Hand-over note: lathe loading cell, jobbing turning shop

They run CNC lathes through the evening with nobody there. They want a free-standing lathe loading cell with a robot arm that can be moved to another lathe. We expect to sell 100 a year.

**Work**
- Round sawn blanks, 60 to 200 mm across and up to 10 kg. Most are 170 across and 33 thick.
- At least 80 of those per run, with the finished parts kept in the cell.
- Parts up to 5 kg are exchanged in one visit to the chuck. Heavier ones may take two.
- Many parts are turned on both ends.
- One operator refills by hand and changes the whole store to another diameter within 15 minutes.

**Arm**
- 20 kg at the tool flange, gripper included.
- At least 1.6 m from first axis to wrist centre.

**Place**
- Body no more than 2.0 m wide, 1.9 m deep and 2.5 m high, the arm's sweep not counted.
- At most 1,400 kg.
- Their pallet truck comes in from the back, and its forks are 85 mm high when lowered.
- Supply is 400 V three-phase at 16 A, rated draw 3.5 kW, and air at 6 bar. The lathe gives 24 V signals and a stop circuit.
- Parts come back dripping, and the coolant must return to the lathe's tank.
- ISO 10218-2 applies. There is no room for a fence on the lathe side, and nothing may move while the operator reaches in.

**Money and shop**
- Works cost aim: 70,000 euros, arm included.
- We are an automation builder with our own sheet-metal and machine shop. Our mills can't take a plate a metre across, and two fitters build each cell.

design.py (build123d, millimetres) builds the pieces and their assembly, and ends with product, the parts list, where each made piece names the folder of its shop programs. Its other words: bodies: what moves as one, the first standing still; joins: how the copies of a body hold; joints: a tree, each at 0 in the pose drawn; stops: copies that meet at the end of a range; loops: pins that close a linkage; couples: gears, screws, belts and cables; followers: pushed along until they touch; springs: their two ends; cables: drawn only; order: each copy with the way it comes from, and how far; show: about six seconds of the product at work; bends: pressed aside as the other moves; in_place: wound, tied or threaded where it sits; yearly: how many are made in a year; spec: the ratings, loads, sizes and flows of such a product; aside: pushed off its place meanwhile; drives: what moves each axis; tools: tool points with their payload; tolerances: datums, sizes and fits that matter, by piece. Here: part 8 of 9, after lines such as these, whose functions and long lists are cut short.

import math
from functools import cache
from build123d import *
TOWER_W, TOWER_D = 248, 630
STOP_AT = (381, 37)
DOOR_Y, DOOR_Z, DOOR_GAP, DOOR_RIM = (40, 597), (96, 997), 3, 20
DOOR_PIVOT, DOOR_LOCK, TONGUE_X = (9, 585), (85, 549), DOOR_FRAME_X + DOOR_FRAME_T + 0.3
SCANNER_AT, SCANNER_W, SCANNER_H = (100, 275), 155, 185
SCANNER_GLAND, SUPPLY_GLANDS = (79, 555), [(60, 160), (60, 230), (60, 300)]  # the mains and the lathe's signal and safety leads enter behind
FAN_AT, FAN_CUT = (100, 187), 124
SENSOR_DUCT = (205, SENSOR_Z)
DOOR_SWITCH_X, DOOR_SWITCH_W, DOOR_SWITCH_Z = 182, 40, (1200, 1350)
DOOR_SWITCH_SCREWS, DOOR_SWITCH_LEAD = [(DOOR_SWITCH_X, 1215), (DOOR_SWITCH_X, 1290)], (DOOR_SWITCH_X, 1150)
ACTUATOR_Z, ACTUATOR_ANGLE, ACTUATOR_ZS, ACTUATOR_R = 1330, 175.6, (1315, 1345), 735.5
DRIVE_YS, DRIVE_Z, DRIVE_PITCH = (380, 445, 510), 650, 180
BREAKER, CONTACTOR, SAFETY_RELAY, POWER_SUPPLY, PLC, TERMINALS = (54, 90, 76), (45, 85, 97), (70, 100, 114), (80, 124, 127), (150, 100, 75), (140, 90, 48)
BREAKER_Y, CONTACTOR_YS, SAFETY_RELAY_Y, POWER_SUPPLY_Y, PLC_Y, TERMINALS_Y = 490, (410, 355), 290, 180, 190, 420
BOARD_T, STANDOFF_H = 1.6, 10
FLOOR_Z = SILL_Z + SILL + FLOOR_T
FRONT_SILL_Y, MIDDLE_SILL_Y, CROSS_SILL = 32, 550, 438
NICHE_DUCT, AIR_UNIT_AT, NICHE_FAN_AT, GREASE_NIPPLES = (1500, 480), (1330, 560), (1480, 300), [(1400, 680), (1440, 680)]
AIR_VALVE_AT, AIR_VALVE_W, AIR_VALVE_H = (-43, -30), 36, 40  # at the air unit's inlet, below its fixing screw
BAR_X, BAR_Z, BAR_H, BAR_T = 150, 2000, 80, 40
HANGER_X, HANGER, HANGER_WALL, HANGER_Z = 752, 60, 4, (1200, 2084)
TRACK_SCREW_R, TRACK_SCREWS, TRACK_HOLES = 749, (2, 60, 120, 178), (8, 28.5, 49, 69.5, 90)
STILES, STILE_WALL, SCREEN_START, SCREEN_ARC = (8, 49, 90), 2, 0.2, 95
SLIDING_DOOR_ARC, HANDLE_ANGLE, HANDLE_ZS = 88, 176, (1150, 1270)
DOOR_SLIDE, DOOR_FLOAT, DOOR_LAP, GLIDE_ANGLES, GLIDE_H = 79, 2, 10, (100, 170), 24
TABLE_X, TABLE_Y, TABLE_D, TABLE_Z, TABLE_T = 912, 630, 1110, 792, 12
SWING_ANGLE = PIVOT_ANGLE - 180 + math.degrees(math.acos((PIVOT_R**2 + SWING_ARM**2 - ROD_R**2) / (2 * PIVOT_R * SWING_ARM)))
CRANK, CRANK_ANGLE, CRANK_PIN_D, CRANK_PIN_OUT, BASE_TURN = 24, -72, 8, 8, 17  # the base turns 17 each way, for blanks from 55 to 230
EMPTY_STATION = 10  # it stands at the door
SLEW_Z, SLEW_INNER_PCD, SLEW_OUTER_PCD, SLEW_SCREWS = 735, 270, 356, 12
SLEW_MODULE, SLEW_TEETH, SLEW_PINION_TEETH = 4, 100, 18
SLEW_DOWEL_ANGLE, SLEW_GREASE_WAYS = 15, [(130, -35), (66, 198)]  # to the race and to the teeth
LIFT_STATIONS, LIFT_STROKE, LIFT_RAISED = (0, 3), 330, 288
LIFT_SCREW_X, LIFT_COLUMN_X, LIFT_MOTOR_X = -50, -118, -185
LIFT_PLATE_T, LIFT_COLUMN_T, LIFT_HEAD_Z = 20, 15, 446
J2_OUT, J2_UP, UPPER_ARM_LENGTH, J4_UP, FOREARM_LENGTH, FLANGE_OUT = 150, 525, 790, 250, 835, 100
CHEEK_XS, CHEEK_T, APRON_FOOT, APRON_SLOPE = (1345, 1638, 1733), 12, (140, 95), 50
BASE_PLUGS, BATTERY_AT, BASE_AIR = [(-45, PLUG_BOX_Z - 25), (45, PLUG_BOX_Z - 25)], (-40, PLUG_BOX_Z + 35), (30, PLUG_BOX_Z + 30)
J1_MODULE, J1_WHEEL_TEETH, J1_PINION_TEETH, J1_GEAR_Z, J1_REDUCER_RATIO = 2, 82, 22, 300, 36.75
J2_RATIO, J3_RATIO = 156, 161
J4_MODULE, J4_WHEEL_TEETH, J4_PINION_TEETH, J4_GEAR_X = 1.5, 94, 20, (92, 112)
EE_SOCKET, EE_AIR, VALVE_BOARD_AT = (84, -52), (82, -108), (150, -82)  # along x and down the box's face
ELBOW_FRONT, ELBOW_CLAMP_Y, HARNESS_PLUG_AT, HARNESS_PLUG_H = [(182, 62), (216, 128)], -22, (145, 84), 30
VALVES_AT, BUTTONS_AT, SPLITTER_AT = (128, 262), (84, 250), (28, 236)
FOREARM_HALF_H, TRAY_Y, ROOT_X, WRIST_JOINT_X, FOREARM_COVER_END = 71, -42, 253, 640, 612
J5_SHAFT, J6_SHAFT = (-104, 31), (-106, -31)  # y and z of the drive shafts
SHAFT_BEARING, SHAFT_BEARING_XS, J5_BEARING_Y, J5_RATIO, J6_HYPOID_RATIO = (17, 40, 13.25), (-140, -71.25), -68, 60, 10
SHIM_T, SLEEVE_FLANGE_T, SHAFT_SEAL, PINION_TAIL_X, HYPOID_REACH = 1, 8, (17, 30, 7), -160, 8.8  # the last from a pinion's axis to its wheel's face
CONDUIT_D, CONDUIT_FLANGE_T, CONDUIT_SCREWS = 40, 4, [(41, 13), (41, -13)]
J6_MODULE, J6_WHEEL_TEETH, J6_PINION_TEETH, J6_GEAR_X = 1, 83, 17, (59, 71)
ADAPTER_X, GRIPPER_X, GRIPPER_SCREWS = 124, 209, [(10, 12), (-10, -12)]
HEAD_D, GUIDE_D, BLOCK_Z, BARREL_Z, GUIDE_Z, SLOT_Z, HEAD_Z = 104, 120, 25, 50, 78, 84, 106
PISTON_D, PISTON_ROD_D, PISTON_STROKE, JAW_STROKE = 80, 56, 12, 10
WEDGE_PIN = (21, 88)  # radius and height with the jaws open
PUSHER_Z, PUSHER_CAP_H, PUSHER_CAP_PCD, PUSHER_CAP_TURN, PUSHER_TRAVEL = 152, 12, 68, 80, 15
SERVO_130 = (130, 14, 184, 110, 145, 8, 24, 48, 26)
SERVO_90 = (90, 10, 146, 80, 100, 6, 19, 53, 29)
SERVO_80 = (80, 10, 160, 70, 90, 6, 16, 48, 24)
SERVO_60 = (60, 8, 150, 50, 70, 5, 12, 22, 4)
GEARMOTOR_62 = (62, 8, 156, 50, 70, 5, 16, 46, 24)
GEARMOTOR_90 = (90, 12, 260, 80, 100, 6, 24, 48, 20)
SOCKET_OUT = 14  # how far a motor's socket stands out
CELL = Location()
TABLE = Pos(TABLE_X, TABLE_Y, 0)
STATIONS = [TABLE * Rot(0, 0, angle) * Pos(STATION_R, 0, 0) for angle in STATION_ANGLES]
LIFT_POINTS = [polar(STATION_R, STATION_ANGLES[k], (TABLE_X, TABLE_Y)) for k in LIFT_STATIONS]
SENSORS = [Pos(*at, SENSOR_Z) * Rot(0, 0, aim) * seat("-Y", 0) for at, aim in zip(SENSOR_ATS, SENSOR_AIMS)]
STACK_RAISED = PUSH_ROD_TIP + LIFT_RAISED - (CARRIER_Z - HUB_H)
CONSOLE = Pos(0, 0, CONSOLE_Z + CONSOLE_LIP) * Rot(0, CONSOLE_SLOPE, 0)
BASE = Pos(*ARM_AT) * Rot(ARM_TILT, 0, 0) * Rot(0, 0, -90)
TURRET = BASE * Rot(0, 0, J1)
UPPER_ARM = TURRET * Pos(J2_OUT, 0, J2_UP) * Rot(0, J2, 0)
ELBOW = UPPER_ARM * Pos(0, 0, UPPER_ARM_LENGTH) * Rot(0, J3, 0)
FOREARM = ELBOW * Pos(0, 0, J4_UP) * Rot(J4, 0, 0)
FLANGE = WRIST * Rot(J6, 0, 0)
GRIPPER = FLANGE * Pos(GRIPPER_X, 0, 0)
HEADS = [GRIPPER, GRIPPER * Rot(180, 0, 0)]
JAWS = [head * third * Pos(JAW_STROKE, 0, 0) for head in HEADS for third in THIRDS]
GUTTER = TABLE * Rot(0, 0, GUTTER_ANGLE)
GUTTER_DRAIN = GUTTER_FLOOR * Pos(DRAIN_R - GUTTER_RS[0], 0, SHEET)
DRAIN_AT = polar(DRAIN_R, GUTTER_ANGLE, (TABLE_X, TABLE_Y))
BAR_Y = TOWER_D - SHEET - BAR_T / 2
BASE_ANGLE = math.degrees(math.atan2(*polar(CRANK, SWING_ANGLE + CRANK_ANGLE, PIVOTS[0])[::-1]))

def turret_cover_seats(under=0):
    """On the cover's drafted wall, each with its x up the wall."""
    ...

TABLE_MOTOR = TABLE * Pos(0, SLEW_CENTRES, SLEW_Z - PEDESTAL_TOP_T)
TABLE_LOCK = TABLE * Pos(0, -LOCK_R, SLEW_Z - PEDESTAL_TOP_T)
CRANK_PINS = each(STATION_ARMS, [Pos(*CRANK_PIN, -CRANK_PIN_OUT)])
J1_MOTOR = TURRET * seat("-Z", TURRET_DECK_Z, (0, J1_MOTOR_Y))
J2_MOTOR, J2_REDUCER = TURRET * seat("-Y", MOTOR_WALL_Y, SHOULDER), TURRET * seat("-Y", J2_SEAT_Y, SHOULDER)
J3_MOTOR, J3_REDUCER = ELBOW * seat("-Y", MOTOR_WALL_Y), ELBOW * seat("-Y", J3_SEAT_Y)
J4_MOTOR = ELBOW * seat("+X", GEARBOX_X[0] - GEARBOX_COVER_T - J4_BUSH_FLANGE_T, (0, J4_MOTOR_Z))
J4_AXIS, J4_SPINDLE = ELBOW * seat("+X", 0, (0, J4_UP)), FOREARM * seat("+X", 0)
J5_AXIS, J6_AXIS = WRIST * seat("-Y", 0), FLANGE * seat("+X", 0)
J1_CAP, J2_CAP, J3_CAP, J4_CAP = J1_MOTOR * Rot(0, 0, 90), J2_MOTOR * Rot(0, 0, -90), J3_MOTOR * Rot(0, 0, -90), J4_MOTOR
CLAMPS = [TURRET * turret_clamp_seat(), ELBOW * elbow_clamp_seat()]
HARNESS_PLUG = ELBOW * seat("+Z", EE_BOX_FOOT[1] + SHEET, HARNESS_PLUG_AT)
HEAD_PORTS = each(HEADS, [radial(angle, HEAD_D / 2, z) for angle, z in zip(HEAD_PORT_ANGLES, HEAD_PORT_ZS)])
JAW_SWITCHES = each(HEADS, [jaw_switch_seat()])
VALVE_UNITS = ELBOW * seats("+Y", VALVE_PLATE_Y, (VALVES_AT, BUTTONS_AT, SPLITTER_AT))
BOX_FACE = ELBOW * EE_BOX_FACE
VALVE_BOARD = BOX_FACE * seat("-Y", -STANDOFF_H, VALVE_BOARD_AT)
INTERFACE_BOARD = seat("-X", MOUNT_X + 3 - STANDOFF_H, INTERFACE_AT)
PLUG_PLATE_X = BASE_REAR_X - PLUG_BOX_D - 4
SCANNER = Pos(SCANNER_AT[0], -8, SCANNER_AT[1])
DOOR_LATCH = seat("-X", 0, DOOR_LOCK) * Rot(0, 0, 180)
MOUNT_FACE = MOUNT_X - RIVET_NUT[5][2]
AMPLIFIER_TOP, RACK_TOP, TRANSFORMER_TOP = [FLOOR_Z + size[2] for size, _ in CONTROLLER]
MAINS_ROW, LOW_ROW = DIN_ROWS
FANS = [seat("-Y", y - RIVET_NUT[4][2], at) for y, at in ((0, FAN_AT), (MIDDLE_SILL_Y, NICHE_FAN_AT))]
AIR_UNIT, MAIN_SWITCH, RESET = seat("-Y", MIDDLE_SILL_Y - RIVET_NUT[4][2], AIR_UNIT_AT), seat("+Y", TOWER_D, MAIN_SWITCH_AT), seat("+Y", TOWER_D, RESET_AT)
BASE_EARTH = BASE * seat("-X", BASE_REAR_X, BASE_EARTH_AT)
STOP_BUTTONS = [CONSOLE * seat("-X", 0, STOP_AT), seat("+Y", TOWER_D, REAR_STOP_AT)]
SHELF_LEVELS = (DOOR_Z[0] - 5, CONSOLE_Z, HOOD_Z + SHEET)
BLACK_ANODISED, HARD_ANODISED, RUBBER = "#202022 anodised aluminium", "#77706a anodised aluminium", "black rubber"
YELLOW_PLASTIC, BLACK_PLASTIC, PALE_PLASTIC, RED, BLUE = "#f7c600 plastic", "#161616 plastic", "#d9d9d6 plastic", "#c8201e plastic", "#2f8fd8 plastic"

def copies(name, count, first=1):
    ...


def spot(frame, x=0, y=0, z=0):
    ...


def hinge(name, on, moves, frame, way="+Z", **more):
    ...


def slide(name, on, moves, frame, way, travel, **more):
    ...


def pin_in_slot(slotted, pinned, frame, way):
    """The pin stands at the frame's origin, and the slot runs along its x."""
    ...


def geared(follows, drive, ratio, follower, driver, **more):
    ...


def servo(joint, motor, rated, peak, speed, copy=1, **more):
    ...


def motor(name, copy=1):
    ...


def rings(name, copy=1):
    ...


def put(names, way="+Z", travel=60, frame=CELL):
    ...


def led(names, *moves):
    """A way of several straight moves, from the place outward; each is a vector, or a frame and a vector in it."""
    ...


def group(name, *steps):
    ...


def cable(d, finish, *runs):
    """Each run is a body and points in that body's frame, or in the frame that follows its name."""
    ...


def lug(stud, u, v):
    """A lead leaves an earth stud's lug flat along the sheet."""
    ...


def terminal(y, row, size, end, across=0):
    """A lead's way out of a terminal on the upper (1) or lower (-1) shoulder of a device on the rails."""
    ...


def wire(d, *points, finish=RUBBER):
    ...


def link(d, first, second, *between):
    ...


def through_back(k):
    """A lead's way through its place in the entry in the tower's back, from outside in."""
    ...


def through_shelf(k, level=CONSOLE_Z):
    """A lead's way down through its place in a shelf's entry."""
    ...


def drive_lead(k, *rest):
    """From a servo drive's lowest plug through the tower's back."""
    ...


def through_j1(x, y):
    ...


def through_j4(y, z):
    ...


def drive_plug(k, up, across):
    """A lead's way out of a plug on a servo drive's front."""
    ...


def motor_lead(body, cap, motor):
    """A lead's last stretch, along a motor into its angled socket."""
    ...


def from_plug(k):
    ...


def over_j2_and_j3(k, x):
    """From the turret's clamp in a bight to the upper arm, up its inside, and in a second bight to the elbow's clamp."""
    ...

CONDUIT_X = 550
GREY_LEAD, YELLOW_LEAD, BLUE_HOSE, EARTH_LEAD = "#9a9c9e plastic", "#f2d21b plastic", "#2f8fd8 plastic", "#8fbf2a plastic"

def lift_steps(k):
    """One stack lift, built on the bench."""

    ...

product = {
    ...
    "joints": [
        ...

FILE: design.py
        slide("stack 1", "table", "stack 1", STATIONS[LIFT_STATIONS[0]], "+Z", [-STACK_RAISED, LIFT_STROKE - LIFT_RAISED], lifts_off=True),
        slide("stack 2", "table", "stack 2", STATIONS[LIFT_STATIONS[1]], "+Z", [0, STACK_RAISED + LIFT_STROKE - LIFT_RAISED], lifts_off=True),
        hinge("tower door", "frame", "tower door", Pos(*DOOR_PIVOT, DOOR_Z[0]), range=[-106, 0], after={"door lock": 90}, holds_by="hand"),
        hinge("door lock", "tower door", "door lock", DOOR_LATCH, range=[0, 90], holds_by=["Lock barrel-1", "Lock insert-1"]),
        hinge("sliding door", "frame", "sliding door", TABLE, range=[-DOOR_SLIDE, 0], holds_by="hand"),
    ],
    "couples": [
        geared("J1 sleeve", "J1", J1_REDUCER_RATIO, "J1 reducer input-1", "J1 reducer carrier-1", unit=True),
        geared("J1 rotor", "J1 sleeve", J1_WHEEL_TEETH / J1_PINION_TEETH, "J1 pinion-1", "J1 centre gear-1"),
        geared("J2 rotor", "J2", -J2_RATIO, "J2 reducer input-1", "J2 reducer carrier-1", unit=True),
        geared("J3 rotor", "J3", J3_RATIO, "J3 reducer input-1", "J3 reducer carrier-1", unit=True),
        geared("J4 rotor", "J4", -J4_WHEEL_TEETH / J4_PINION_TEETH, "J4 pinion-1", "J4 ring gear-1"),
        # The hypoid and mitre sets are bought as lapped pairs with no case of their own. The J6 rotor also turns with J5, which the controller makes up for
        geared("J5 rotor", "J5", J5_RATIO, "J5 hypoid pinion-1", "J5 hypoid wheel-1", unit=True),
        geared("J6 pinion", "J6", -J6_WHEEL_TEETH / J6_PINION_TEETH, "J6 pinion shaft-1", "J6 spindle-1"),
        geared("J6 cross shaft", "J6 pinion", -1, "Driving mitre gear-1", "Driven mitre gear-1", unit=True),
        geared("J6 rotor", "J6 cross shaft", J6_HYPOID_RATIO, "J6 hypoid pinion-1", "J6 hypoid wheel-1", unit=True),
        geared("table rotor", "table", -SLEW_TEETH / SLEW_PINION_TEETH, "Table pinion-1", "Slewing outer ring-1"),
        *[geared(f"lift screw {k}", f"lift {k}", -36, f"Ball screw-{k}", f"Ball nut-{k}", unit=True) for k in (1, 2)],
        *[{"follows": f"lift rotor {k}", "drive": f"lift screw {k}", "between": [f"Lift pulley-{k + 2}", f"Lift pulley-{k}"], "belt": f"Lift belt-{k}"} for k in (1, 2)],
    ],
    "loops": [
        *[
            pin_in_slot(f"jaw {k + 1}", f"piston {k // 3 + 1}", jaw * Pos(WEDGE_PIN[0] - JAW_STROKE, 0, WEDGE_PIN[1]) * Rot(0, -math.degrees(math.atan2(PISTON_STROKE, JAW_STROKE)), 0), "+Y")
            for k, jaw in enumerate(JAWS)
        ],
        *[pin_in_slot("station base", f"swing arm {k + 1}", CRANK_PINS[3 * EMPTY_STATION + k] * Pos(0, 0, CRANK_PIN_OUT / 2) * Rot(0, 0, BASE_ANGLE - SWING_ANGLE), "+Z") for k in range(3)],
    ],
    "followers": [{"joint": f"stack {k}", "between": [f"Carrier hub-{station + 1}", f"Push rod-{k}"], "toward": -1} for k, station in enumerate(LIFT_STATIONS, 1)],
    "bends": [["Door seal-1", "Door frame-1"]],
    "springs": [{"copy": "Pusher spring-1", "from": ["flange", spot(GRIPPER, z=HEAD_Z + PUSHER_CAP_H)], "to": ["pusher", spot(GRIPPER, z=PUSHER_Z)]}],
    "stops": [
        {"joint": "pusher", "at": -PUSHER_TRAVEL, "between": ["Pusher stop-1", "Pusher cap-1"]}, {"joint": "pusher", "at": 0, "between": ["Pusher stem-1", "Pusher cap-1"]},
        {"joint": "tower door", "at": 0, "between": ["Tower door-1", "Door frame-1"]}, {"joint": "sliding door", "at": 0, "between": ["Sliding door-1", "Tower hood-1"]},
        {"joint": "sliding door", "at": -DOOR_SLIDE, "between": ["Sliding door-1", "Door buffer-1"]},
    ],
    "drives": [
        servo("J1", "Turret motor", 1300, 3300, 195), servo("J2", "Turret motor", 1570, 3900, 175, copy=2), servo("J3", "J3 motor", 540, 1500, 180),
        servo("J4", "J4 motor", 95, 280, 360), servo("J5", "Wrist motor", 55, 160, 360),
        servo("J6", "Wrist motor", 45, 75, 550, copy=2, **{"with": "J5"}),  # the amplifier limits the peak to what the mitre gears bear
        servo("table", "Table motor", 400, 1100, 30), servo("lift 1", "Lift motor", 1350, 4000, 250), servo("lift 2", "Lift motor", 1350, 4000, 250, copy=2),
        {"joint": "table lock", "by": ["Lock cylinder-1", "Lock pin-1"], "rated": 360, "peak": 480, "speed": 100},
        *[{"joint": f"grip {k}", "by": [f"Gripper barrel-{k}", f"Gripper piston-{k}"], "rated": 2700, "peak": 3000, "speed": 60} for k in (1, 2)],
    ],
    "tools": [{"on": "Tool flange-1", "at": spot(FLANGE, FLANGE_OUT), "payload_kg": 20}],
    # Rails. 400 V 16 A, three phases and earth: mains lead, lockable main switch, breaker; from there the power supply, and by the terminal row the three servo drives (6 A peak) and the transformer.
    # 200 V 9 A from the transformer: straight to the arm controller, which stays on at every stop; through two contactors in series to the arm amplifier's power stage (80 A peak an axis).
    # The amplifier's chopper sheds what the arm gives back into its regenerative resistor, whose thermal cut-out it watches.
    # 24 V 20 A from the power supply: safety relay, PLC, panel, scanner, fans, sensors, interface board, and the servo drives' logic and brake outputs. The arm controller's own 24 V: amplifier logic, arm brakes, valve board.
    # 6 V from the cell in the base, by both base sockets: the six encoders' counts. Air, 6 bar: the air unit's lockable shut-off valve, which vents the cell, then table lock and valve island.
    # J1 and J2 motors, brakes and encoders: arm amplifier, by one base lead and a lead to each motor's socket. J3 to J6: by the other base lead, the harness, its row of plugs and a lead to each socket.
    # Table and lift motors, brakes and encoders: a servo drive each, by its orange lead. The PLC commands the drives over a looped bus.
    # Earth: mains lead, terminal row, the stud on the mounting plate, which is welded to tower and frame; straps to door, console and the arm's base; a core in every motor lead and base lead.
    # Safety relay, in two channels: both stop buttons in series, scanner, the door switch's door and bolt contacts, reset button and the lathe's stop circuit in;
    # arm controller's stop board, contactors, the drives' safe torque off, the door switch's solenoid and the lathe's stop circuit out.
    # Any stop button, or the scanner's inner field, brakes all axes under control and cuts their power 0.5 s later, until the reset button is pressed; the lathe stops with the buttons. The outer field slows the arm.
    # The sliding door is locked while anything can move. Pressed while the cell runs, the reset button ends the cycle; the relay opens both contactors, takes the drives' torque off, and frees the bolt 1 s after the mirror contacts answer.
    # Arm, table and lifts stay dead until the door is shut and locked and the reset button is pressed. Stack sensors, table lock, air pressure switch, fans, panel and arm controller: PLC. Lathe signals: interface board, by the second gland.
    # Gripper valves: valve board, by the tool socket's grey lead, the splitter and the button box. Hand buttons and jaw switches: the arm controller's inputs and 0 V, by the same lead and a plug of their own on the harness.
    # At J2 and J3 the harness and the hose hang in a free bight between a clamp and a bush. Each bight passes through its joint's axis, so its length serves every angle.
    # Each black hose from the valve island is a twin tube, one bore to open a head and one to shut it; it is drawn round, and ends in the conduit
    "cables": [
        wire(13, (330, 960, 7), (205, 840, 30), (110, 735, 125), (64, 675, SUPPLY_GLANDS[0][1]), (60, 610, SUPPLY_GLANDS[0][1]), (75, 555, 230), (85, 560, 400), (72, 600, 780), spot(MAIN_SWITCH, 0, 30, -26)),
        link(7, [spot(MAIN_SWITCH, 0, -30, -26), (72, 595, 965)], terminal(BREAKER_Y, MAINS_ROW, BREAKER, 1), (100, 540, 975)),
        link(7, terminal(BREAKER_Y, MAINS_ROW, BREAKER, -1, -11), terminal(TERMINALS_Y, LOW_ROW, TERMINALS, 1, -49.5), (90, 400, 790), (80, 335, 740), (80, 335, 560)),
        link(10, terminal(CONTACTOR_YS[0], MAINS_ROW, CONTACTOR, 1, 11), [(400, 240, 340), (388, 275, 305), (320, 284, 245), *through_back(3)], (62, 420, 905), (50, 330, 780), (48, 310, 480), (70, 290, 290), (170, 281, 232)),
        link(7, terminal(CONTACTOR_YS[0], MAINS_ROW, CONTACTOR, -1, 11), terminal(CONTACTOR_YS[1], MAINS_ROW, CONTACTOR, -1, -11)),
        link(6, terminal(BREAKER_Y, MAINS_ROW, BREAKER, -1, 11), terminal(POWER_SUPPLY_Y, MAINS_ROW, POWER_SUPPLY, 1), (80, 490, 880), (78, 440, 975), (75, 340, 985)),
        link(10, terminal(CONTACTOR_YS[1], MAINS_ROW, CONTACTOR, 1, 11), [(720, 240, 300), (712, 285, 290), (690, 380, 235), (560, 410, 205), (440, 385, 205), (330, 308, 225), *through_back(4)],
             (60, 355, 900), (66, 320, 780), (64, 300, 480), (84, 300, 290), (170, 298, 230)),
        link(5, terminal(PLC_Y, LOW_ROW, PLC, 1, 38.5), drive_plug(0, 0, -5), (70, 270, 540), (36, 335, 630)),
        link(5, terminal(POWER_SUPPLY_Y, MAINS_ROW, POWER_SUPPLY, -1), drive_plug(0, 37, -5), (50, 250, 740)),
        link(5, terminal(SAFETY_RELAY_Y, MAINS_ROW, SAFETY_RELAY, -1, 22), drive_plug(0, 53, -5), (42, 345, 750)),
        *[link(5, drive_plug(k, up, 5), drive_plug(k + 1, up, -5)) for k in (0, 1) for up in (0, 37, 53)],  # bus, 24 V and safe torque off, looped from drive to drive
        link(6, terminal(SAFETY_RELAY_Y, MAINS_ROW, SAFETY_RELAY, -1, -22), [(1080, 240, 380), (1068, 268, 368), (900, 282, 330), (690, 442, 275), (470, 432, 265), (330, 335, 238), *through_back(5)],
             (84, 275, 700), (88, 280, 420), (110, 305, 275), (180, 311, 233)),
        link(4, [spot(RESET, z=-42), (80, 565, 1140), (170, 520, 1100), *through_shelf(0), (165, 470, 1012), (105, 385, 1000)], terminal(SAFETY_RELAY_Y, MAINS_ROW, SAFETY_RELAY, 1, 22)),
        wire(5, spot(STOP_BUTTONS[1], z=-45), (80, 555, 1232), (150, 490, 1190), (182, 430, 1150), (140, 392, 1122), spot(CONSOLE, 45, STOP_AT[0] + 6, STOP_AT[1] + 4)),
        wire(9, *terminal(SAFETY_RELAY_Y, MAINS_ROW, SAFETY_RELAY, 1, -22), (55, 275, 900), (45, 290, 560), (45, 450, 340), (58, 560, 305), (60, 610, SUPPLY_GLANDS[2][1]), (64, 675, SUPPLY_GLANDS[2][1]),
             (112, 750, 215), (185, 860, 60), (290, 1000, 5), finish=YELLOW_LEAD),
        *[link(7, terminal(TERMINALS_Y, LOW_ROW, TERMINALS, 1, 33 * k - 16.5), [(MOUNT_FACE - 100, y, DRIVE_Z - 82), (MOUNT_FACE - 98, y, DRIVE_Z - 125)]) for k, y in enumerate(DRIVE_YS)],
        link(5, terminal(POWER_SUPPLY_Y, MAINS_ROW, POWER_SUPPLY, -1, 22), terminal(SAFETY_RELAY_Y, MAINS_ROW, SAFETY_RELAY, -1, -11)),
        link(5, terminal(POWER_SUPPLY_Y, MAINS_ROW, POWER_SUPPLY, -1, -22), terminal(PLC_Y, LOW_ROW, PLC, 1, -49.5), (90, 140, 650)),
        *[link(4, terminal(SAFETY_RELAY_Y, MAINS_ROW, SAFETY_RELAY, end, 11), terminal(y, MAINS_ROW, CONTACTOR, end, -11), (80, y - 45, MAINS_ROW + end * 85)) for y, end in zip(CONTACTOR_YS, (-1, 1))],
        link(5, [spot(CONSOLE, 45, *STOP_AT), (130, 385, 1110), (186, 420, 1105), (182, 482, 1088), *through_shelf(4)], terminal(SAFETY_RELAY_Y, MAINS_ROW, SAFETY_RELAY, 1), (150, 430, 1005)),
        link(7, [spot(CONSOLE, 50, 330, 150), (160, 345, 1200), (200, 470, 1130), *through_shelf(1), (150, 520, 990), (40, 520, 900)], terminal(PLC_Y, LOW_ROW, PLC, 1, 49.5), (42, 300, 760)),
        wire(8, spot(SCANNER, -18, -20, SCANNER_H + 22), (84, -34, 512), (82, -42, 542), (79, -20, SCANNER_GLAND[1]), (79, 15, SCANNER_GLAND[1]), (70, 90, 640), (60, 230, 800),
             *terminal(SAFETY_RELAY_Y, MAINS_ROW, SAFETY_RELAY, -1)[::-1], finish="#c9c7c0 plastic"),
        link(4, [(DOOR_SWITCH_X, TOWER_D + 26, z) for z in (DOOR_SWITCH_Z[0], DOOR_SWITCH_LEAD[1] + 22)], terminal(SAFETY_RELAY_Y, MAINS_ROW, SAFETY_RELAY, 1, -11),
             *[(DOOR_SWITCH_X, y, DOOR_SWITCH_LEAD[1]) for y in (TOWER_D + 5, TOWER_D - 10)], (181, 530, 1120), *through_shelf(3), (155, 490, 1012), (90, 380, 1005)),
        wire(4, *terminal(TERMINALS_Y, LOW_ROW, TERMINALS, -1, 49.5), (185, 495, 325), *lug(0, -1, 0)[::-1], finish=EARTH_LEAD),
        cable(4, EARTH_LEAD, ("frame", *lug(0, 1, 0), (195, 555, 320), (120, 580, 280)), ("tower door", CELL, (45, 545, 305), *lug(1, 1, 0)[::-1])),
        wire(4, *lug(0, 0, -1), (200, 548, 420), (200, 575, 700), (200, 560, 970), (193, 520, 1010), *through_shelf(2)[::-1], (185, 475, 1080), (170, 400, 1080), (60, 320, 1085), *lug(2, 1, 0)[::-1], finish=EARTH_LEAD),
        link(4, [(FAN_AT[0] + 50, 50, FAN_AT[1] + 52), (148, 85, 255)], terminal(PLC_Y, LOW_ROW, PLC, -1, -49.5)),
        link(4, terminal(PLC_Y, LOW_ROW, PLC, -1, 5.5), [spot(FANS[1], -52, -52, -50), (1400, 630, 235), (1100, 500, 195), (520, 470, 195), (330, 365, 205), *through_back(6)], (175, 300, 262)),
        link(4, [spot(SENSORS[0], -10, -23, 8), spot(SENSORS[0], -25, -42, 6), (360, 205, 1128), (290, 205, 1160), (TOWER_W + 5, *SENSOR_DUCT), (TOWER_W - 8, *SENSOR_DUCT), (215, 240, 1160), (205, 470, 1110), *through_shelf(6)],
             terminal(PLC_Y, LOW_ROW, PLC, 1, 27.5), (185, 535, 995), (36, 540, 860), (34, 280, 740)),
        link(6, terminal(PLC_Y, LOW_ROW, PLC, 1, 5.5), [spot(INTERFACE_BOARD, 0, 36, BOARD_T), spot(INTERFACE_BOARD, 0, 50, 40)]),
        link(4, [spot(SENSORS[1], -16, -10, 8), (815, 572, 1160), (770, 598, 1180), *[(HANGER_X, 594, z) for z in (1230, 1280, 1900, 1950)], *[(x, BAR_Y - 4, BAR_Z - 6) for x in (710, 670, 320, 280)],
                 *[(234, 608, z) for z in (1950, 1900, 1620, 1570)],
                 (194, 505, 1460), *through_shelf(0, SHELF_LEVELS[2]), (193, 490, 1120), *through_shelf(5)], terminal(PLC_Y, LOW_ROW, PLC, 1, 16.5), (165, 500, 1000), (30, 505, 880), (30, 265, 760)),
        wire(11, spot(INTERFACE_BOARD, 0, -36, BOARD_T), spot(INTERFACE_BOARD, 0, -45, 60), (105, 250, 660), (100, 285, 400), (90, 480, 245), (60, 610, SUPPLY_GLANDS[1][1]), (64, 675, SUPPLY_GLANDS[1][1]),
             (112, 742, 170), (195, 850, 45), (310, 980, 6), finish=GREY_LEAD),
        drive_lead(0, (330, 290, 260), (405, 300, 380), (LIFT_POINTS[0][0] + LIFT_MOTOR_X, LIFT_POINTS[0][1], FLOOR_Z + LIFT_HEAD_Z - SERVO_80[2] - SOCKET_OUT)),
        drive_lead(1, (350, 340, 235), (480, 430, 215), (880, 440, 215), (1010, 360, 330), (LIFT_POINTS[1][0] + LIFT_MOTOR_X, LIFT_POINTS[1][1], FLOOR_Z + LIFT_HEAD_Z - SERVO_80[2] - SOCKET_OUT)),
        drive_lead(2, (340, 370, 240), (500, 620, 215), (820, 850, 260), spot(TABLE_MOTOR, z=-GEARMOTOR_90[2] - SOCKET_OUT)),
        link(10, terminal(TERMINALS_Y, LOW_ROW, TERMINALS, -1, -49.5), [(350, 240, 300), (340, 265, 270), (300, 283, 222), *through_back(7)], (170, 300, 250)),
        link(6, terminal(PLC_Y, LOW_ROW, PLC, -1, 49.5), [(1060, 240, 330), (1050, 265, 320), (900, 275, 300), (680, 430, 260), (470, 420, 250), (330, 325, 215), *through_back(8)], (170, 285, 225)),
        link(5, terminal(PLC_Y, LOW_ROW, PLC, -1, 27.5), [spot(TABLE_LOCK, z=-50), (905, 370, 560), (700, 460, 300), (470, 445, 240), (320, 350, 222), *through_back(9)], (170, 270, 205)),
        wire(8, (520, 120, TRANSFORMER_TOP), (545, 120, 465), (640, 120, 495), (1020, 120, 510), (1065, 120, 495), (1075, 120, RACK_TOP)),
        wire(10, (950, 150, AMPLIFIER_TOP), (965, 150, 490), (1020, 150, 520), (1065, 150, 500), (1075, 150, RACK_TOP)),
        *[
            cable(d, RUBBER, ("frame", (x, 215, AMPLIFIER_TOP), (x, 250, 510 + dz), (x + 25, 420, 500 + dz), (1220, 625, 480 + dz), (1440 + dx, 660, 480 + dz), (NICHE_DUCT[0] + dx, MIDDLE_SILL_Y, NICHE_DUCT[1] + dz)),
                  ("frame", BASE, (PLUG_PLATE_X - 150, y, z), (PLUG_PLATE_X - 48, y, z)))
            for d, x, dx, dz, (y, z) in zip((18, 18), (850, 820), (-12, 14), (-10, 8), BASE_PLUGS)
        ],
        cable(4, EARTH_LEAD, ("frame", (790, 215, AMPLIFIER_TOP), (790, 250, 480), (900, 400, 470), (1230, 610, 455), (1450, 660, 458), (NICHE_DUCT[0] + 8, MIDDLE_SILL_Y, NICHE_DUCT[1] - 20)),
              ("frame", BASE, (-330, -95, 62), (-195, -112, 40)), ("frame", BASE_EARTH, (-18, 0, 4), (-5, 0, 0.5))),
        wire(10, (1290, 250, 5), (1275, 400, 200), (1285, 500, 380), *[spot(AIR_UNIT, AIR_VALVE_AT[0], AIR_VALVE_AT[1] - AIR_VALVE_H / 2 - down, 31) for down in (40, 0)], finish=BLUE_HOSE),
        link(4, terminal(PLC_Y, LOW_ROW, PLC, -1, 38.5), [spot(AIR_UNIT, 25, 14, 16), (1420, 528, 562), (1495, 520, 522), *[(NICHE_DUCT[0] + 6, MIDDLE_SILL_Y + y, NICHE_DUCT[1] + 23) for y in (-16, 16)],
             (1495, 660, 515), (1470, 705, 440), (1400, 660, 245), (1100, 510, 203), (520, 480, 203), (335, 372, 194), *through_back(10)], (170, 305, 200)),
        cable(8, RUBBER, ("frame", (AIR_UNIT_AT[0] + 25, 519, AIR_UNIT_AT[1]), (1440, 490, 590)), ("frame", BASE, (PLUG_PLATE_X - 110, *BASE_AIR), (PLUG_PLATE_X - 18, *BASE_AIR))),
        wire(6, (AIR_UNIT_AT[0] + 25, 519, AIR_UNIT_AT[1] - 14), (1430, 495, 530), (1488, 518, 502), (1492, MIDDLE_SILL_Y, 498), (1440, 635, 525), (1230, 600, 560), (1020, 440, 650), spot(TABLE_LOCK, 23, 0, -40), finish=BLUE_HOSE),
        wire(24, spot(GUTTER * GUTTER_DRAIN, z=-26), *[(*DRAIN_AT, z) for z in (600, 230, 130)], (DRAIN_AT[0] + 10, DRAIN_AT[1] + 35, 45), (580, 1310, 14), (720, 1420, 13)),  # to the lathe's coolant tank
        *[
            wire(4, (x, MIDDLE_SILL_Y + 14, z), (x - 25, 615 + 8 * k, z - 10), (1150, TABLE_Y + v, 650), (TABLE_X + u + 20, TABLE_Y + v, 670), (TABLE_X + u, TABLE_Y + v, 705), (TABLE_X + u, TABLE_Y + v, SLEW_Z), finish=PALE_PLASTIC)
            for k, ((x, z), (u, v)) in enumerate(zip(GREASE_NIPPLES, SLEW_GREASE_WAYS))
        ],
        # The arm's harness
        cable(3, RUBBER, ("frame", BASE, (PLUG_PLATE_X + 55, *BATTERY_AT), (PLUG_PLATE_X + 72, -40, 148), (PLUG_PLATE_X + 56, -44, 122), (PLUG_PLATE_X + 18, -45, 114))),
        cable(3, RUBBER, ("frame", BASE, (PLUG_PLATE_X + 55, BATTERY_AT[0] + 5, BATTERY_AT[1]), (PLUG_PLATE_X + 74, -15, 150), (PLUG_PLATE_X + 56, 36, 124), (PLUG_PLATE_X + 18, 45, 114))),
        cable(12, RUBBER, ("frame", BASE, (PLUG_PLATE_X + 18, 40, 105), (-130, 32, 114)), *through_j1(-13, 13), ("turret", (-10, 18, 385), (-2, 29, 430)), motor_lead("turret", J1_CAP, SERVO_130)),
        cable(12, RUBBER, ("frame", BASE, (PLUG_PLATE_X + 18, 50, 95), (-120, 42, 98)), *through_j1(4, 19), ("turret", (14, 20, 385), (62, 36, 412), (125, 60, 435)), motor_lead("turret", J2_CAP, SERVO_130)),
        cable(18, GREY_LEAD, ("frame", BASE, (PLUG_PLATE_X + 18, *BASE_PLUGS[0]), (-130, -36, 108)), *through_j1(-5, -12), ("turret", (-2, -30, 378), (20, -62, 368)), *over_j2_and_j3(0, -7),
              ("elbow", (200, 38, 50), (178, 76, 15)), ("elbow", HARNESS_PLUG, (27, 0, HARNESS_PLUG_H))),
        cable(8, RUBBER, ("frame", BASE, (PLUG_PLATE_X + 16, *BASE_AIR), (-110, 14, 140)), *through_j1(17, -3), ("turret", (20, -28, 376), (34, -62, 378)), *over_j2_and_j3(1, 11),
              ("elbow", (195, 15, 35), (160, 45, 0), (100, 72, -8)), ("elbow", BOX_FACE, (EE_AIR[0] + 2, -50, EE_AIR[1] + 22), (EE_AIR[0], -32, EE_AIR[1] + 4), (EE_AIR[0], -16, EE_AIR[1]))),
        cable(8, RUBBER, from_plug(0), ("elbow", (92, 48, -4), (62, 26, -15), (46, 30, -26), (32, 45, -52)), motor_lead("elbow", J3_CAP, SERVO_90)),
        cable(8, RUBBER, from_plug(1), ("elbow", (98, 66, 22), (72, 44, 48), (68, 42, 98), (42, 45, 140)), motor_lead("elbow", J4_CAP, GEARMOTOR_62)),
        *[
            cable(7, RUBBER, from_plug(2 + k), ("elbow", (108 + 8 * k, 78, 30 + 5 * k), (72, 56 + 10 * k, 52), (66, 55 + 10 * k, 100), (30, 54 + 10 * k, 160), (2 - 9 * k, 32, 222)),
                  *through_j4(8 - 10 * k, -11), ("forearm", (310, -16 - 8 * k, z / 4), (400, -82, z), (WRIST_JOINT_X - SLEEVE_FLANGE_T - SERVO_60[2] - SOCKET_OUT, y, z)))
            for k, (y, z) in enumerate((J5_SHAFT, J6_SHAFT))
        ],
        cable(4, RUBBER, from_plug(5), ("elbow", VALVE_BOARD, (-8, 0, 30), (-8, 0, BOARD_T + 12))),
        # The tool's leads and hoses
        cable(4, RUBBER, ("elbow", VALVE_BOARD, (13, -21, BOARD_T + 7), (10, -18, 25)), ("elbow", BOX_FACE, (125, -38, -72), (EE_SOCKET[0] + 8, -34, EE_SOCKET[1]), (EE_SOCKET[0], -14, EE_SOCKET[1]))),
        cable(4, RUBBER, from_plug(4), ("elbow", BOX_FACE, (146, -36, -32), (130, -22, -40), (104, -32, -45), *[(EE_SOCKET[0] + x, y, EE_SOCKET[1] + 5) for x, y in ((4, -32), (0, -14))])),
        cable(4, RUBBER, ("elbow", (BUTTONS_AT[0] + 12, 100, BUTTONS_AT[1] + 58), (101, 100, 324), (114, 100, 322), (VALVES_AT[0] - 12, 100, VALVES_AT[1] + 46))),
        cable(5, RUBBER, ("elbow", (0, 100, 190), (-22, 88, 200), (-30, 45, 235), (-12, 8, 249)), *through_j4(1, -1), ("forearm", (330, 6, 10), (450, 16, -12), (CONDUIT_X, 18, -22))),
        cable(9, GREY_LEAD, ("elbow", BOX_FACE, (EE_SOCKET[0], 40, EE_SOCKET[1])), ("elbow", (62, 186, 40), (15, 190, 30), (-12, 185, 70), (12, 160, 112), (SPLITTER_AT[0], 104, SPLITTER_AT[1] - 75))),
        cable(8, RUBBER, ("elbow", BOX_FACE, (EE_AIR[0], 18, EE_AIR[1])), ("elbow", (62, 200, 8), (12, 200, 62), (-2, 178, 135), (45, 150, 168), (112, 125, 176), (VALVES_AT[0], 112, VALVES_AT[1] - 46))),
        *[
            cable(8, RUBBER, ("elbow", (VALVES_AT[0] - 6 * side, 113, VALVES_AT[1] + 45), (95 - 6 * side, 92, 352), (25, 52, 380 + 6 * side), (-50, 28, 368 + 8 * side), (-98 - 8 * side, 10, 315), (-62, 9 * side, 262)),
                  *through_j4(9 * side, 8), ("forearm", (330, 8 + 6 * side, -2), (450, 16 + 6 * side, -24), (CONDUIT_X, 18 + 6 * side, -32)))
            for side in (1, -1)
        ],

        *[
            cable(4.5, YELLOW_LEAD, ("elbow", VALVE_UNITS[2], (x, y - 22, 48)), ("elbow", (x + 10, 166, 262 - 0.9 * y), (-45, 160 + x / 4, 284 - 0.4 * y), (-104, 148 + x / 4, 272 - y / 5), (-124 + y / 5, 120 + x / 4, 222),
                                                                                          (-70, 90 + x / 4, 205 + y / 5), (-4, 92 + x / 6, 222 + y / 3)))
            for x in (-13, 13) for y in (-26, 0, 26)
        ],
        cable(5, RUBBER, ("elbow", (BUTTONS_AT[0] - 10, 104, BUTTONS_AT[1] + 58), (68, 104, 330), (46, 103, 334), (SPLITTER_AT[0] + 10, 102, SPLITTER_AT[1] + 75))),
        cable(CONDUIT_D, RUBBER, ("forearm", (CONDUIT_X, 18, -32), (620, 16, -34), (715, 10, -26), (795, 3, -13)), ("wrist", (20, 0, 0), (44, 0, 0))),
        *[
            cable(4, BLUE_HOSE, ("flange", J6_AXIS, (3 * side, 3 * way, 46), (3 * side, 3 * way, ADAPTER_X - 4)), ("flange", head, (-75, 10, 2.2 * way), (-72, 32 - 2 * way, 8), (-72, 32 - 2 * way, 36 - 4 * way), (-72, 17, 45 - 5 * way)))
            for side, head in zip((1, -1), HEADS) for way in (1, -1)
        ],
        *[
            cable(2.5, RUBBER, ("flange", J6_AXIS, (5.5 * side, 0, 46), (5.5 * side, 0, ADAPTER_X - 4)), ("flange", head, (-79, 4, 0), (-73, 9, 0), (-72, 22, 0), (-68, 44, 6), (-46, 70, 30)), ("flange", switch, (0, 0, 23), (0, 0, 12)))
            for side, head, switch in zip((1, -1), HEADS, JAW_SWITCHES)
        ],
        *[
            cable(4, BLUE_HOSE, ("flange", port, (0, 0, 15), (0, 0, 30)), ("flange", HEADS[k // 2], (-88, 45 * side, 48), (-78, 32 * side, 62), (-72, 17 * side, 62)))
            for k, (port, side) in enumerate(zip(HEAD_PORTS, (-1, 1, -1, 1)))
        ],
    ],
    "order": [
        # The frame is welded up from the floor plate, then coated
        put("Floor plate-1"), put("Middle sill-1", "-Z"), put(copies("Cross sill", 6), "-Z"), put(copies("Foot spacer", 2), "-Y"), put(copies("Foot spacer", 2, 3), "+Y"), put(copies("Long sill", 2), "-Z"),
        put("Pedestal-1"), put("Pedestal top-1"), put(copies("Leg", 2)), put("Front rail-1"), put(copies("Frame rivet nut", 2), "-X", 20), put(copies("Frame rivet nut", 2, 3), "+X", 20), put("Niche wall-1", "+X", 20),
        group(
            "outrigger", put("Outrigger sill-1"), put("Foot spacer-5", "+X", 170), put("Long cheek-1", "-X"), put("Long cheek-2", "+X"), put("Arm plate-1", "+Z", 60, BASE), put("Short cheek-1", "+X"), put("Apron-1", "+Z", 60, Rot(180 - APRON_SLOPE, 0, 0)),
        ),
        put("@outrigger", "-Y", 600),
        group(
            "far post", put("Front upright-1"), put(copies("Post rail", 2), "+Y"), group("infill", put("Post infill-1"), put(copies("Post nut", 2), "+X", 10)), put("@infill", "+X"),
            group("kick plate", put("Post kick plate-1"), put(copies("Post nut", 2, 3), "+X", 10)), put("@kick plate", "-X"), put("Rear upright-1", "+Y"), put("Post cap-1"),
        ),
        put("@far post", "+X", 150),
        group(
            "tower", put("Tower cabinet-1"), put(["Tower shelf-1", "Tower shelf-2"], "+X", 260), put(copies("Hinge lug", 2), "+X", 260), put("Door frame-1", "+X", 260), put("Tower hood-1"), put("Recess panel-1", "+X", 260),
            put("Tower shelf-3", "+X", 260), put(copies("Window stud", 6), "+X", 260), put("Tower roof-1"),
            group("tower back", put("Tower back-1"), put("Mounting plate-1", "-X"), put("Earth stud-1", "-X"), put("Sensor arm-1", "+X")), put("@tower back", "+X"),
        ),
        put("@tower", "-X", 500), put("Side rail-1"), put("Rear skirt-1", "+Y"), put(copies("Deck tab", 4)), put(copies("Track lug", 4), "+Y"),
        group("crossbar", put("Crossbar-1"), put(copies("Crossbar spacer", 2), "-X", 90), put("Crossbar end-1", "+X"), put("Hanging post-1", "-Y"), put("Hanger cap-1"), put("Hanger foot-1", "-Z"), put("Sensor tab-1", "-Z")),
        group("feet", put(copies("Levelling foot", 5)), put(copies("Foot nut", 5), "+Z", 140)), put("@feet", "-Z", 150), put(copies("Foot nut", 2, 8), "+Z", 40),
        *[led(f"Foot nut-{k}", (0, 0, 40), (aside, 0, 0), (0, -400, 0)) for k, aside in ((6, 120), (7, -120), (10, -120))], led("Duct entry-1", (100, 0, 0), (0, 0, 100), (0, -400, 0)),
        # Drives and controller under the deck
        put(["Arm amplifier-1", "Arm controller-1"], "+Z", 620), led("Transformer-1", (0, 45, 0), (0, 0, 620)), put(copies("Controller screw", 12), "+Z", 320),
        led("Drip roof-1", (0, 0, 30), (4, 45, 0), (0, 0, 567), (0, -450, 0)), put(copies("Drip roof screw", 4), "+Z", 400),
        *lift_steps(1), *lift_steps(2),
        led(motor("Table"), (0, 0, -60), (0, 150, 0), (0, 0, 400)), led(copies("Table motor screw", 4), (0, 0, -285), (0, 150, 0), (0, 0, 400)),
        put("Table pinion-1"), put("End disc M8-1"), put("Pinion screw-1"), put(["Lock cylinder-1", "Lock pin-1"], "-Z", 90), put(copies("Lock cylinder screw", 4), "-Z", 80),
        group("slewing ring", put(["Slewing inner ring-1", "Slewing outer ring-1"]), put(copies("Slewing ring dowel", 2), "-Z"), put(copies("Slewing ring dowel", 2, 3))),
        put("@slewing ring"), put(copies("Slewing ring screw", 12), "+Z", 70),
        {"put": ["Duct grommet-1"], "in_place": "opened"}, put("Lead grommet-1", "+X", 20), put("Lead grommet-2", "+Y", 20),
        led("Shelf grommet-1", (0, 0, 100), (0, -150, 0), (-260, 0, 0)), led("Shelf entry-1", (0, 0, 100), (0, -150, 0), (-260, 0, 0)), led("Shelf grommet-2", (0, 0, 60), (0, -150, 0), (200, 0, 0)),
        put([*copies("Sheet rivet nut", 2, 9), *copies("Frame rivet nut", 4, 5), *copies("Sheet rivet nut", 8)], "-Y", 20), put("Air unit-1", "-Y"), put(copies("Unit screw", 2, 11), "-Y", 30),
        put("Filter fan-2", "-Y", 70), put(copies("Filter fan screw", 4, 5), "-Y", 20), put(copies("Grease nipple", 2), "-Y", 20), put(copies("Grease nipple nut", 2), "+Y", 20),
        put("Front panel-1", "-Y"), led(copies("Panel screw", 2), (-60, 0, 0), (0, 150, 0), (-250, 0, 0)), put(copies("Panel screw", 2, 3), "+X", 25),
        group(
            "deck", put("Deck-1"), put("Deck collar-1"), put("Gutter-1", "-Z"), put(copies("Gutter end", 2), "-Z"), put("Deck drain-1", "+Z", 70, GUTTER * GUTTER_DRAIN), put("Supply gland nut-4", "-Z", 30, GUTTER * GUTTER_DRAIN),
        ),
        led("@deck", (0, 0, 345), (0, 1500, 0)), put(copies("Panel screw", 4, 5), "-Y", 25), put(copies("Trim screw", 2), "+Z", 20), put(copies("Rod wiper", 2), "+Z", 320), put(copies("Trim screw", 4, 3), "-X", 20),
        # Table and stations
        led(["Table-1"], (0, 0, 290), (0, 1200, 0)), put(copies("Table screw", 12), "+Z", 40), put(copies("Station base", 12)), put(copies("Stop block", 12)), put(copies("Stop block screw", 24)),
        *[put(f"Station clamp screw-{k}", "+X", 25, station) for k, station in enumerate(STATIONS, 1)],
        group("rods", put(copies("Swing arm", 36)), put(copies("Crank pin", 36), "-Z"), put(copies("Guide rod", 36))), put("@rods"),
        put(copies("Pivot washer", 36)), put(copies("Pivot sleeve", 36)), put(copies("Swing arm screw", 36), "+Z", 400),
        group("carriers", put(copies("Carrier plate", 12)), put(copies("Carrier hub", 12), "-Z"), put(copies("Hub bush", 12), "-Z")), put("@carriers", "+Z", 420), put(["Last blanks-1", *copies("Blank stack", 10)], "+Z", 350),
        led("@crossbar", (0, 0, 60), (0, -450, 0), (120, 0, 0), (0, 0, 1100)), led(copies("Crossbar bolt", 2), (0, -120, 0), (200, 0, 0), (0, 0, 300)),
        put(copies("Crossbar nut", 2), "+Y", 20), put(copies("Crossbar screw", 2), "+X", 130),
        group("shelf", put("Shelf plate-1"), put("Shelf arm-1", "-Y"), put("Regrip plate-1")), put(copies("Shelf rivet nut", 4), "-Y", 25), put("@shelf", "-Y"), put(copies("Shelf screw", 4), "-Y", 35),
        put(copies("Sheet rivet nut", 4, 11), "+Y", 20), put("Outlet filter-1", "+Y", 45), put(copies("Filter fan screw", 4, 9), "+Y", 25),
        put("Door switch-1", "+Y", 45), led(copies("Screen screw", 2, 15), (0, -60, 0), (20, 0, 0), (0, -200, 0), (-260, 0, 0)),
        put(["Stop button-2", "Stop head-2"], "+Y", 60), put("Reset button-1", "+Y", 50), led(copies("Ring nut", 2, 2), (0, -60, 0), (132, 0, 0), (0, -200, 0), (-260, 0, 0)),
        group(
            "rear guard", put("Door track-1"), put("Door buffer-1"), put("Sliding door-1"),
            *[step for k, angle in enumerate(GLIDE_ANGLES, 1) for step in (put(f"Door glide-{k}", "+X", 20, Rot(0, 0, angle)), put(f"Screen screw-{10 + k}", "-X", 20, Rot(0, 0, angle)))],
            put("Door track-2"), put(copies("Trim screw", 2, 7), "-Z", 20), put(copies("Stile", 3), "-Y", 60), put("Rear screen-1", "+Y", 60), put(copies("Stile spacer", 6)[::2], "-Z", 20), put(copies("Stile spacer", 6)[1::2], "+Z", 20),
            *[put(copies("Stile screw", 2, 2 * k + 1), "-X", 40, Rot(0, 0, angle)) for k, angle in enumerate(STILES)],
            *[put(copies("Screen screw", 2, 2 * k + 1), "+X", 20, Rot(0, 0, angle)) for k, angle in enumerate(TRACK_HOLES)],
            put("Door handle-1", "+X", 30, Rot(0, 0, HANDLE_ANGLE)), put(copies("Door handle screw", 2), "-X", 20, Rot(0, 0, HANDLE_ANGLE)),
            put("Door switch actuator-1", "-X", 30, Rot(0, 0, ACTUATOR_ANGLE)), put(copies("Screen screw", 2, 13), "+X", 20, Rot(0, 0, ACTUATOR_ANGLE)),
        ),
        put("@rear guard", "+Y", 900), put(copies("Track screw", 2, 5), "-Z", 45), {"put": ["Deck bead-1"], "in_place": "poured"},
        *[led(f"Track screw-{k}", (0, 0, 45), (Rot(0, 0, angle), -70, 0, 0), (0, 0, 1500)) for k, angle in enumerate(TRACK_SCREWS, 1)],
        # Fittings of the tower
        put("Window pane-1", "+X", 260), put("Window frame-1", "+X", 260), put(copies("Stud nut", 6), "+X", 20),
        *[step for k, place in enumerate(SENSORS, 1) for step in (led(f"Stack sensor-{k}", (place, 0, 0, 45), (0, 0, 70), (0, -900, 0)), put(copies("Unit screw", 2, 2 * k + 5), "+Z", 30, place))],
        put(copies("Plate rivet nut", 12), "-X", 20), put("Earth lug-1", "-X", 20), put("Stud nut-11", "-X", 20),
        put(copies("Board standoff", 4), "-X", 30), put("Interface board-1", "-X", 240), put(copies("Board screw", 4), "-X", 20), put(copies("DIN rail", 2), "-X", 240), put(copies("DIN rail screw", 6), "-X", 20),
        put(["Main breaker-1", *copies("Contactor", 2), "Safety relay-1", "Power supply-1", "Cell controller-1", "Terminal row-1", *copies("Servo drive", 3)], "-X", 240), put(copies("Servo drive screw", 6), "-X", 240),
        put("Scanner bracket-1", "-Y", 20), put(["Scanner housing-1", "Scanner window-1", "Scanner plug-1"], "-Y", 30), led(copies("Scanner screw", 4), (0, 100, 0), (-200, 0, 0)),
        put(copies("Scanner screw", 2, 5), "-X", 30), put(copies("Scanner screw", 2, 7), "+X", 30),
        put("Scanner gland-1", "-Y", 20), led(["Gland nut-1"], (0, 100, 0), (-200, 0, 0)), put(copies("Supply gland", 3), "+Y", 20), led(copies("Supply gland nut", 3), (0, -90, 0), (-200, 0, 0)),
        put("Main switch handle-1", "+Y", 20), led("Main switch-1", (0, -80, 0), (-200, 0, 0)),
        group(
            "console", put("Console-1"), led(copies("Console nut", 2), (0, 0, 4), (200, 0, 0)), put("Console cheek-1", "-Y"), *[put(part, "+X", 20, CONSOLE) for part in ("Earth stud-3", "Earth lug-3", "Stud nut-13")],
            put(["Touch panel-1", "Touch glass-1", "Stop button-1", "Stop head-1"], "-X", 70, CONSOLE), put(copies("Stud nut", 4, 7), "+X", 60, CONSOLE), put("Ring nut-1", "+X", 60, CONSOLE),
        ),
        put("@console", "-X", 180), put(copies("Console screw", 2), "-Z", 20),
        group("door", put("Tower door-1"), *[put(part, "+X", 20) for part in ("Earth stud-2", "Earth lug-2", "Stud nut-12")], put(["Lock barrel-1", "Lock insert-1"], "-X", 40), put("Ring nut-4", "+X", 40)),
        put(copies("Hinge washer", 2), "-X", 30), put("@door", "-X", 60),
        *[led(f"Hinge screw-{k}", (0, 0, lift), (0, -45, 0), (45, 0, 0), (0, -475, 0), (20, 0, FAN_AT[1] - z - lift), (0, -120, 0)) for k, z, lift in zip((1, 2), DOOR_Z, (40, -40))],
        {"put": ["Door seal-1"], "in_place": "opened"},
        *[led(name, (50, 0, 0), (0, -30, 0), (0, 0, FAN_AT[1] - DOOR_LOCK[1]), (0, -120, 0)) for name in ("Lock tongue-1", "Lock tongue screw-1")], put("Filter fan-1", "-Y", 70), put(copies("Filter fan screw", 4), "-Y", 20),
        # The arm, from the base outward
        group(
            "shoulder", put("Turret-1"),
            # The reducer's input sleeve comes loose with it, and stands on the press's table while its bearing goes on
            group("J1 input", put("J1 reducer input-1"), put("J1 centre gear-1", "+Z", 60, TURRET), put(rings("J1 gear bearing"), "+Z", 30, TURRET)),
            group("J1 reducer", put(["J1 reducer case-1", "J1 reducer carrier-1"]), put("@J1 input", "+Z", 100, TURRET), put("J1 O-ring-1", "+Z", 70, TURRET)),
            put("@J1 reducer", "-Z", 80, TURRET), put(copies("J1 case screw", 10), "-Z", 80, TURRET), put("J1 stop collar-2", "-Z", 30, TURRET), put("J1 stop bolt-2", "-Z", 50, TURRET),
            group("base", put("Arm base-1"), *[put(part, "+Z", 50, BASE) for part in ("J1 stop collar-1", "J1 stop bolt-1", "J1 buffer-1")]), put("@base", "-Z", 60, BASE), put(copies("J1 carrier screw", 12), "-Z", 220, BASE),
            group(
                "plug box", put("Plug plate-1"), put("Plug box-1", "+X", 30, BASE), put([*copies("Base socket", 2), "Encoder battery-1", "Air bulkhead-1"], "-X", 70, BASE),
                put([*copies("Base socket nut", 2), "Socket nut-1", "Air bulkhead nut-1"], "+X", 70, BASE),
            ),
            put("@plug box", "-X", 40, BASE), put(copies("Plug box screw", 4), "-X", 90, BASE), put("Earth lug-4", "-X", 10, BASE), put("Earth screw-1", "-X", 20, BASE),
        ),
        put(copies("Foot dowel", 2), "+Z", 30, BASE), put("@shoulder", "+Z", 100, BASE), *[put(f"Foot {part}-{k}", "+Z", 70, BASE) for k in (1, 2, 3, 4) for part in ("washer", "bolt")],
        group("J1 drive", put(motor("Turret")), *[put(part, "+Z", 40, J1_MOTOR) for part in ("J1 pinion-1", "End disc M8-2", "Pinion screw-2")]),
        put("@J1 drive", "-Z", 70, J1_MOTOR), put(copies("Turret motor screw", 4), "-Z", 40, J1_MOTOR), put(copies("Grease plug", 2), "+Y", 20, TURRET),
        put(copies("Grease port plug", 3), "+Z", 20, TURRET), put(copies("Grease plug", 2, 3), "+Y", 20, TURRET), put("Harness clamp-1", "+Z", 30, CLAMPS[0]), put("Harness clamp screw-1", "+Z", 40, CLAMPS[0]),
        group("J2 reducer", put(["J2 reducer case-1", "J2 reducer carrier-1", "J2 reducer input-1"]), put("J2 O-ring-1", "-Z", 70, J2_REDUCER)), put("@J2 reducer", "+Z", 70, J2_REDUCER), put(copies("J2 case screw", 16), "+Z", 50, J2_REDUCER),
        put(motor("Turret", 2), "-Z", 70, J2_MOTOR), put(copies("Turret motor screw", 4, 5), "-Z", 200, J2_MOTOR), put("Turret cover-1", "+Y", 220, TURRET),
        *[put(f"Turret cover screw-{k}", "+Z", 20, TURRET * place) for k, place in enumerate(turret_cover_seats(), 1)],
        group("upper arm", put("Upper arm-1"), put([*copies("Core plug", 3), "J2 buffer-1", "Grease plug-7"], "+Y", 30, UPPER_ARM), put("Buffer screw-1", "+Y", 40, UPPER_ARM), put(copies("Arm grommet", 2), "-Y", 20, UPPER_ARM)),
        put("@upper arm", "-Y", 40, UPPER_ARM), put("J2 seat ring-1", "-Y", 70, UPPER_ARM), put(copies("J2 carrier screw", 12), "-Y", 125, UPPER_ARM),
        group(
            "elbow", put("Elbow casing-1"),
            group("J3 reducer", put(["J3 reducer case-1", "J3 reducer carrier-1", "J3 reducer input-1"]), put("J3 O-ring-1", "-Z", 70, J3_REDUCER)), put("@J3 reducer", "+Z", 70, J3_REDUCER), put(copies("J3 case screw", 12), "+Z", 50, J3_REDUCER),
            put(copies("Grease plug", 2, 5), "+Y", 20, ELBOW), put("Harness clamp-2", "+Z", 30, CLAMPS[1]), put("Harness clamp screw-2", "+Z", 40, CLAMPS[1]),
            put(motor("J3"), "-Z", 70, J3_MOTOR), put(copies("J3 motor screw", 4), "-Z", 160, J3_MOTOR), put("Elbow cover-1", "+Y", 170, ELBOW), put(copies("Elbow fitting screw", 3), "+Y", 30, ELBOW),
            put(["Grease plug-8", "Sight glass-1"], "+Y", 20, ELBOW), put(rings("J4 front bearing"), "+X", 40, ELBOW), put("J4 seal-1", "+X", 20, ELBOW),
        ),
        put("@elbow", "+Y", 30, ELBOW), put("J3 seat ring-1", "-Y", 70, UPPER_ARM), put(copies("J3 carrier screw", 10), "-Y", 125, UPPER_ARM), put(["Shoulder cap-1", "Elbow cap-1"], "-Y", 20, UPPER_ARM), put(copies("Hub cap screw", 8), "-Y", 20, UPPER_ARM),
        group("forearm", put("Forearm-1"), put("J4 spindle-1", "-X", 30, FOREARM), put(copies("J4 spindle screw", 8), "-X", 190, FOREARM), put("J4 key-1", "+X", 15, J4_SPINDLE), put(copies("Wrist dowel", 2), "+X", 20, FOREARM)),
        put("@forearm", "+X", 300, FOREARM), put("J4 ring gear-1", "-X", 110, FOREARM), {"put": ["J4 O-ring-1"], "in_place": "opened"}, put("J4 seal sleeve-1", "-X", 50, FOREARM),
        group("gearbox cover", put("Gearbox cover-1"), put("J4 rear seal-1", "+X", 20, ELBOW)), put("@gearbox cover", "-X", 50, ELBOW), put(copies("Gearbox cover screw", 6), "-X", 40, ELBOW),
        put("J4 bearing shim-1", "-X", 40, ELBOW), put(rings("J4 rear bearing"), "-X", 40, ELBOW), put("J4 lock nut-1", "-X", 30, ELBOW),
        group("J4 drive", put(motor("J4")), *[put(part, "+Z", 55, J4_MOTOR) for part in ("J4 eccentric-1", "J4 pinion-1", "End disc M5-5", "End disc screw-5")]),
        put("@J4 drive", "-Z", 60, J4_MOTOR), put(copies("J4 motor screw", 4), "-Z", 200, J4_MOTOR),
        group(
            "connector box", put("Connector box-1"), put(["Tool socket-1", "Air bulkhead-2"], "+Y", 30, BOX_FACE),
            *[led(names, (BOX_FACE, 0, -16, 0), (ELBOW, 0, -150, 0)) for names in (["Socket nut-2", "Air bulkhead nut-2"], copies("Board standoff", 4, 5), "Valve board-1", copies("Board screw", 4, 5))],
            put("Harness plug-1", "-Y", 60, ELBOW), put(copies("Harness plug screw", 2), "-Z", 20, ELBOW),
        ),
        put("@connector box", "+Y", 100, ELBOW), put(copies("Elbow fitting screw", 2, 4), "+Y", 20, ELBOW), put("Valve plate-1", "+Y", 30, ELBOW), put(copies("Elbow fitting screw", 2, 6), "+Y", 20, ELBOW),
        put(["Valve island-1", "Button box-1", "Sensor splitter-1"], "+Y", 30, ELBOW), put(copies("Unit screw", 6), "+Y", 70, ELBOW),
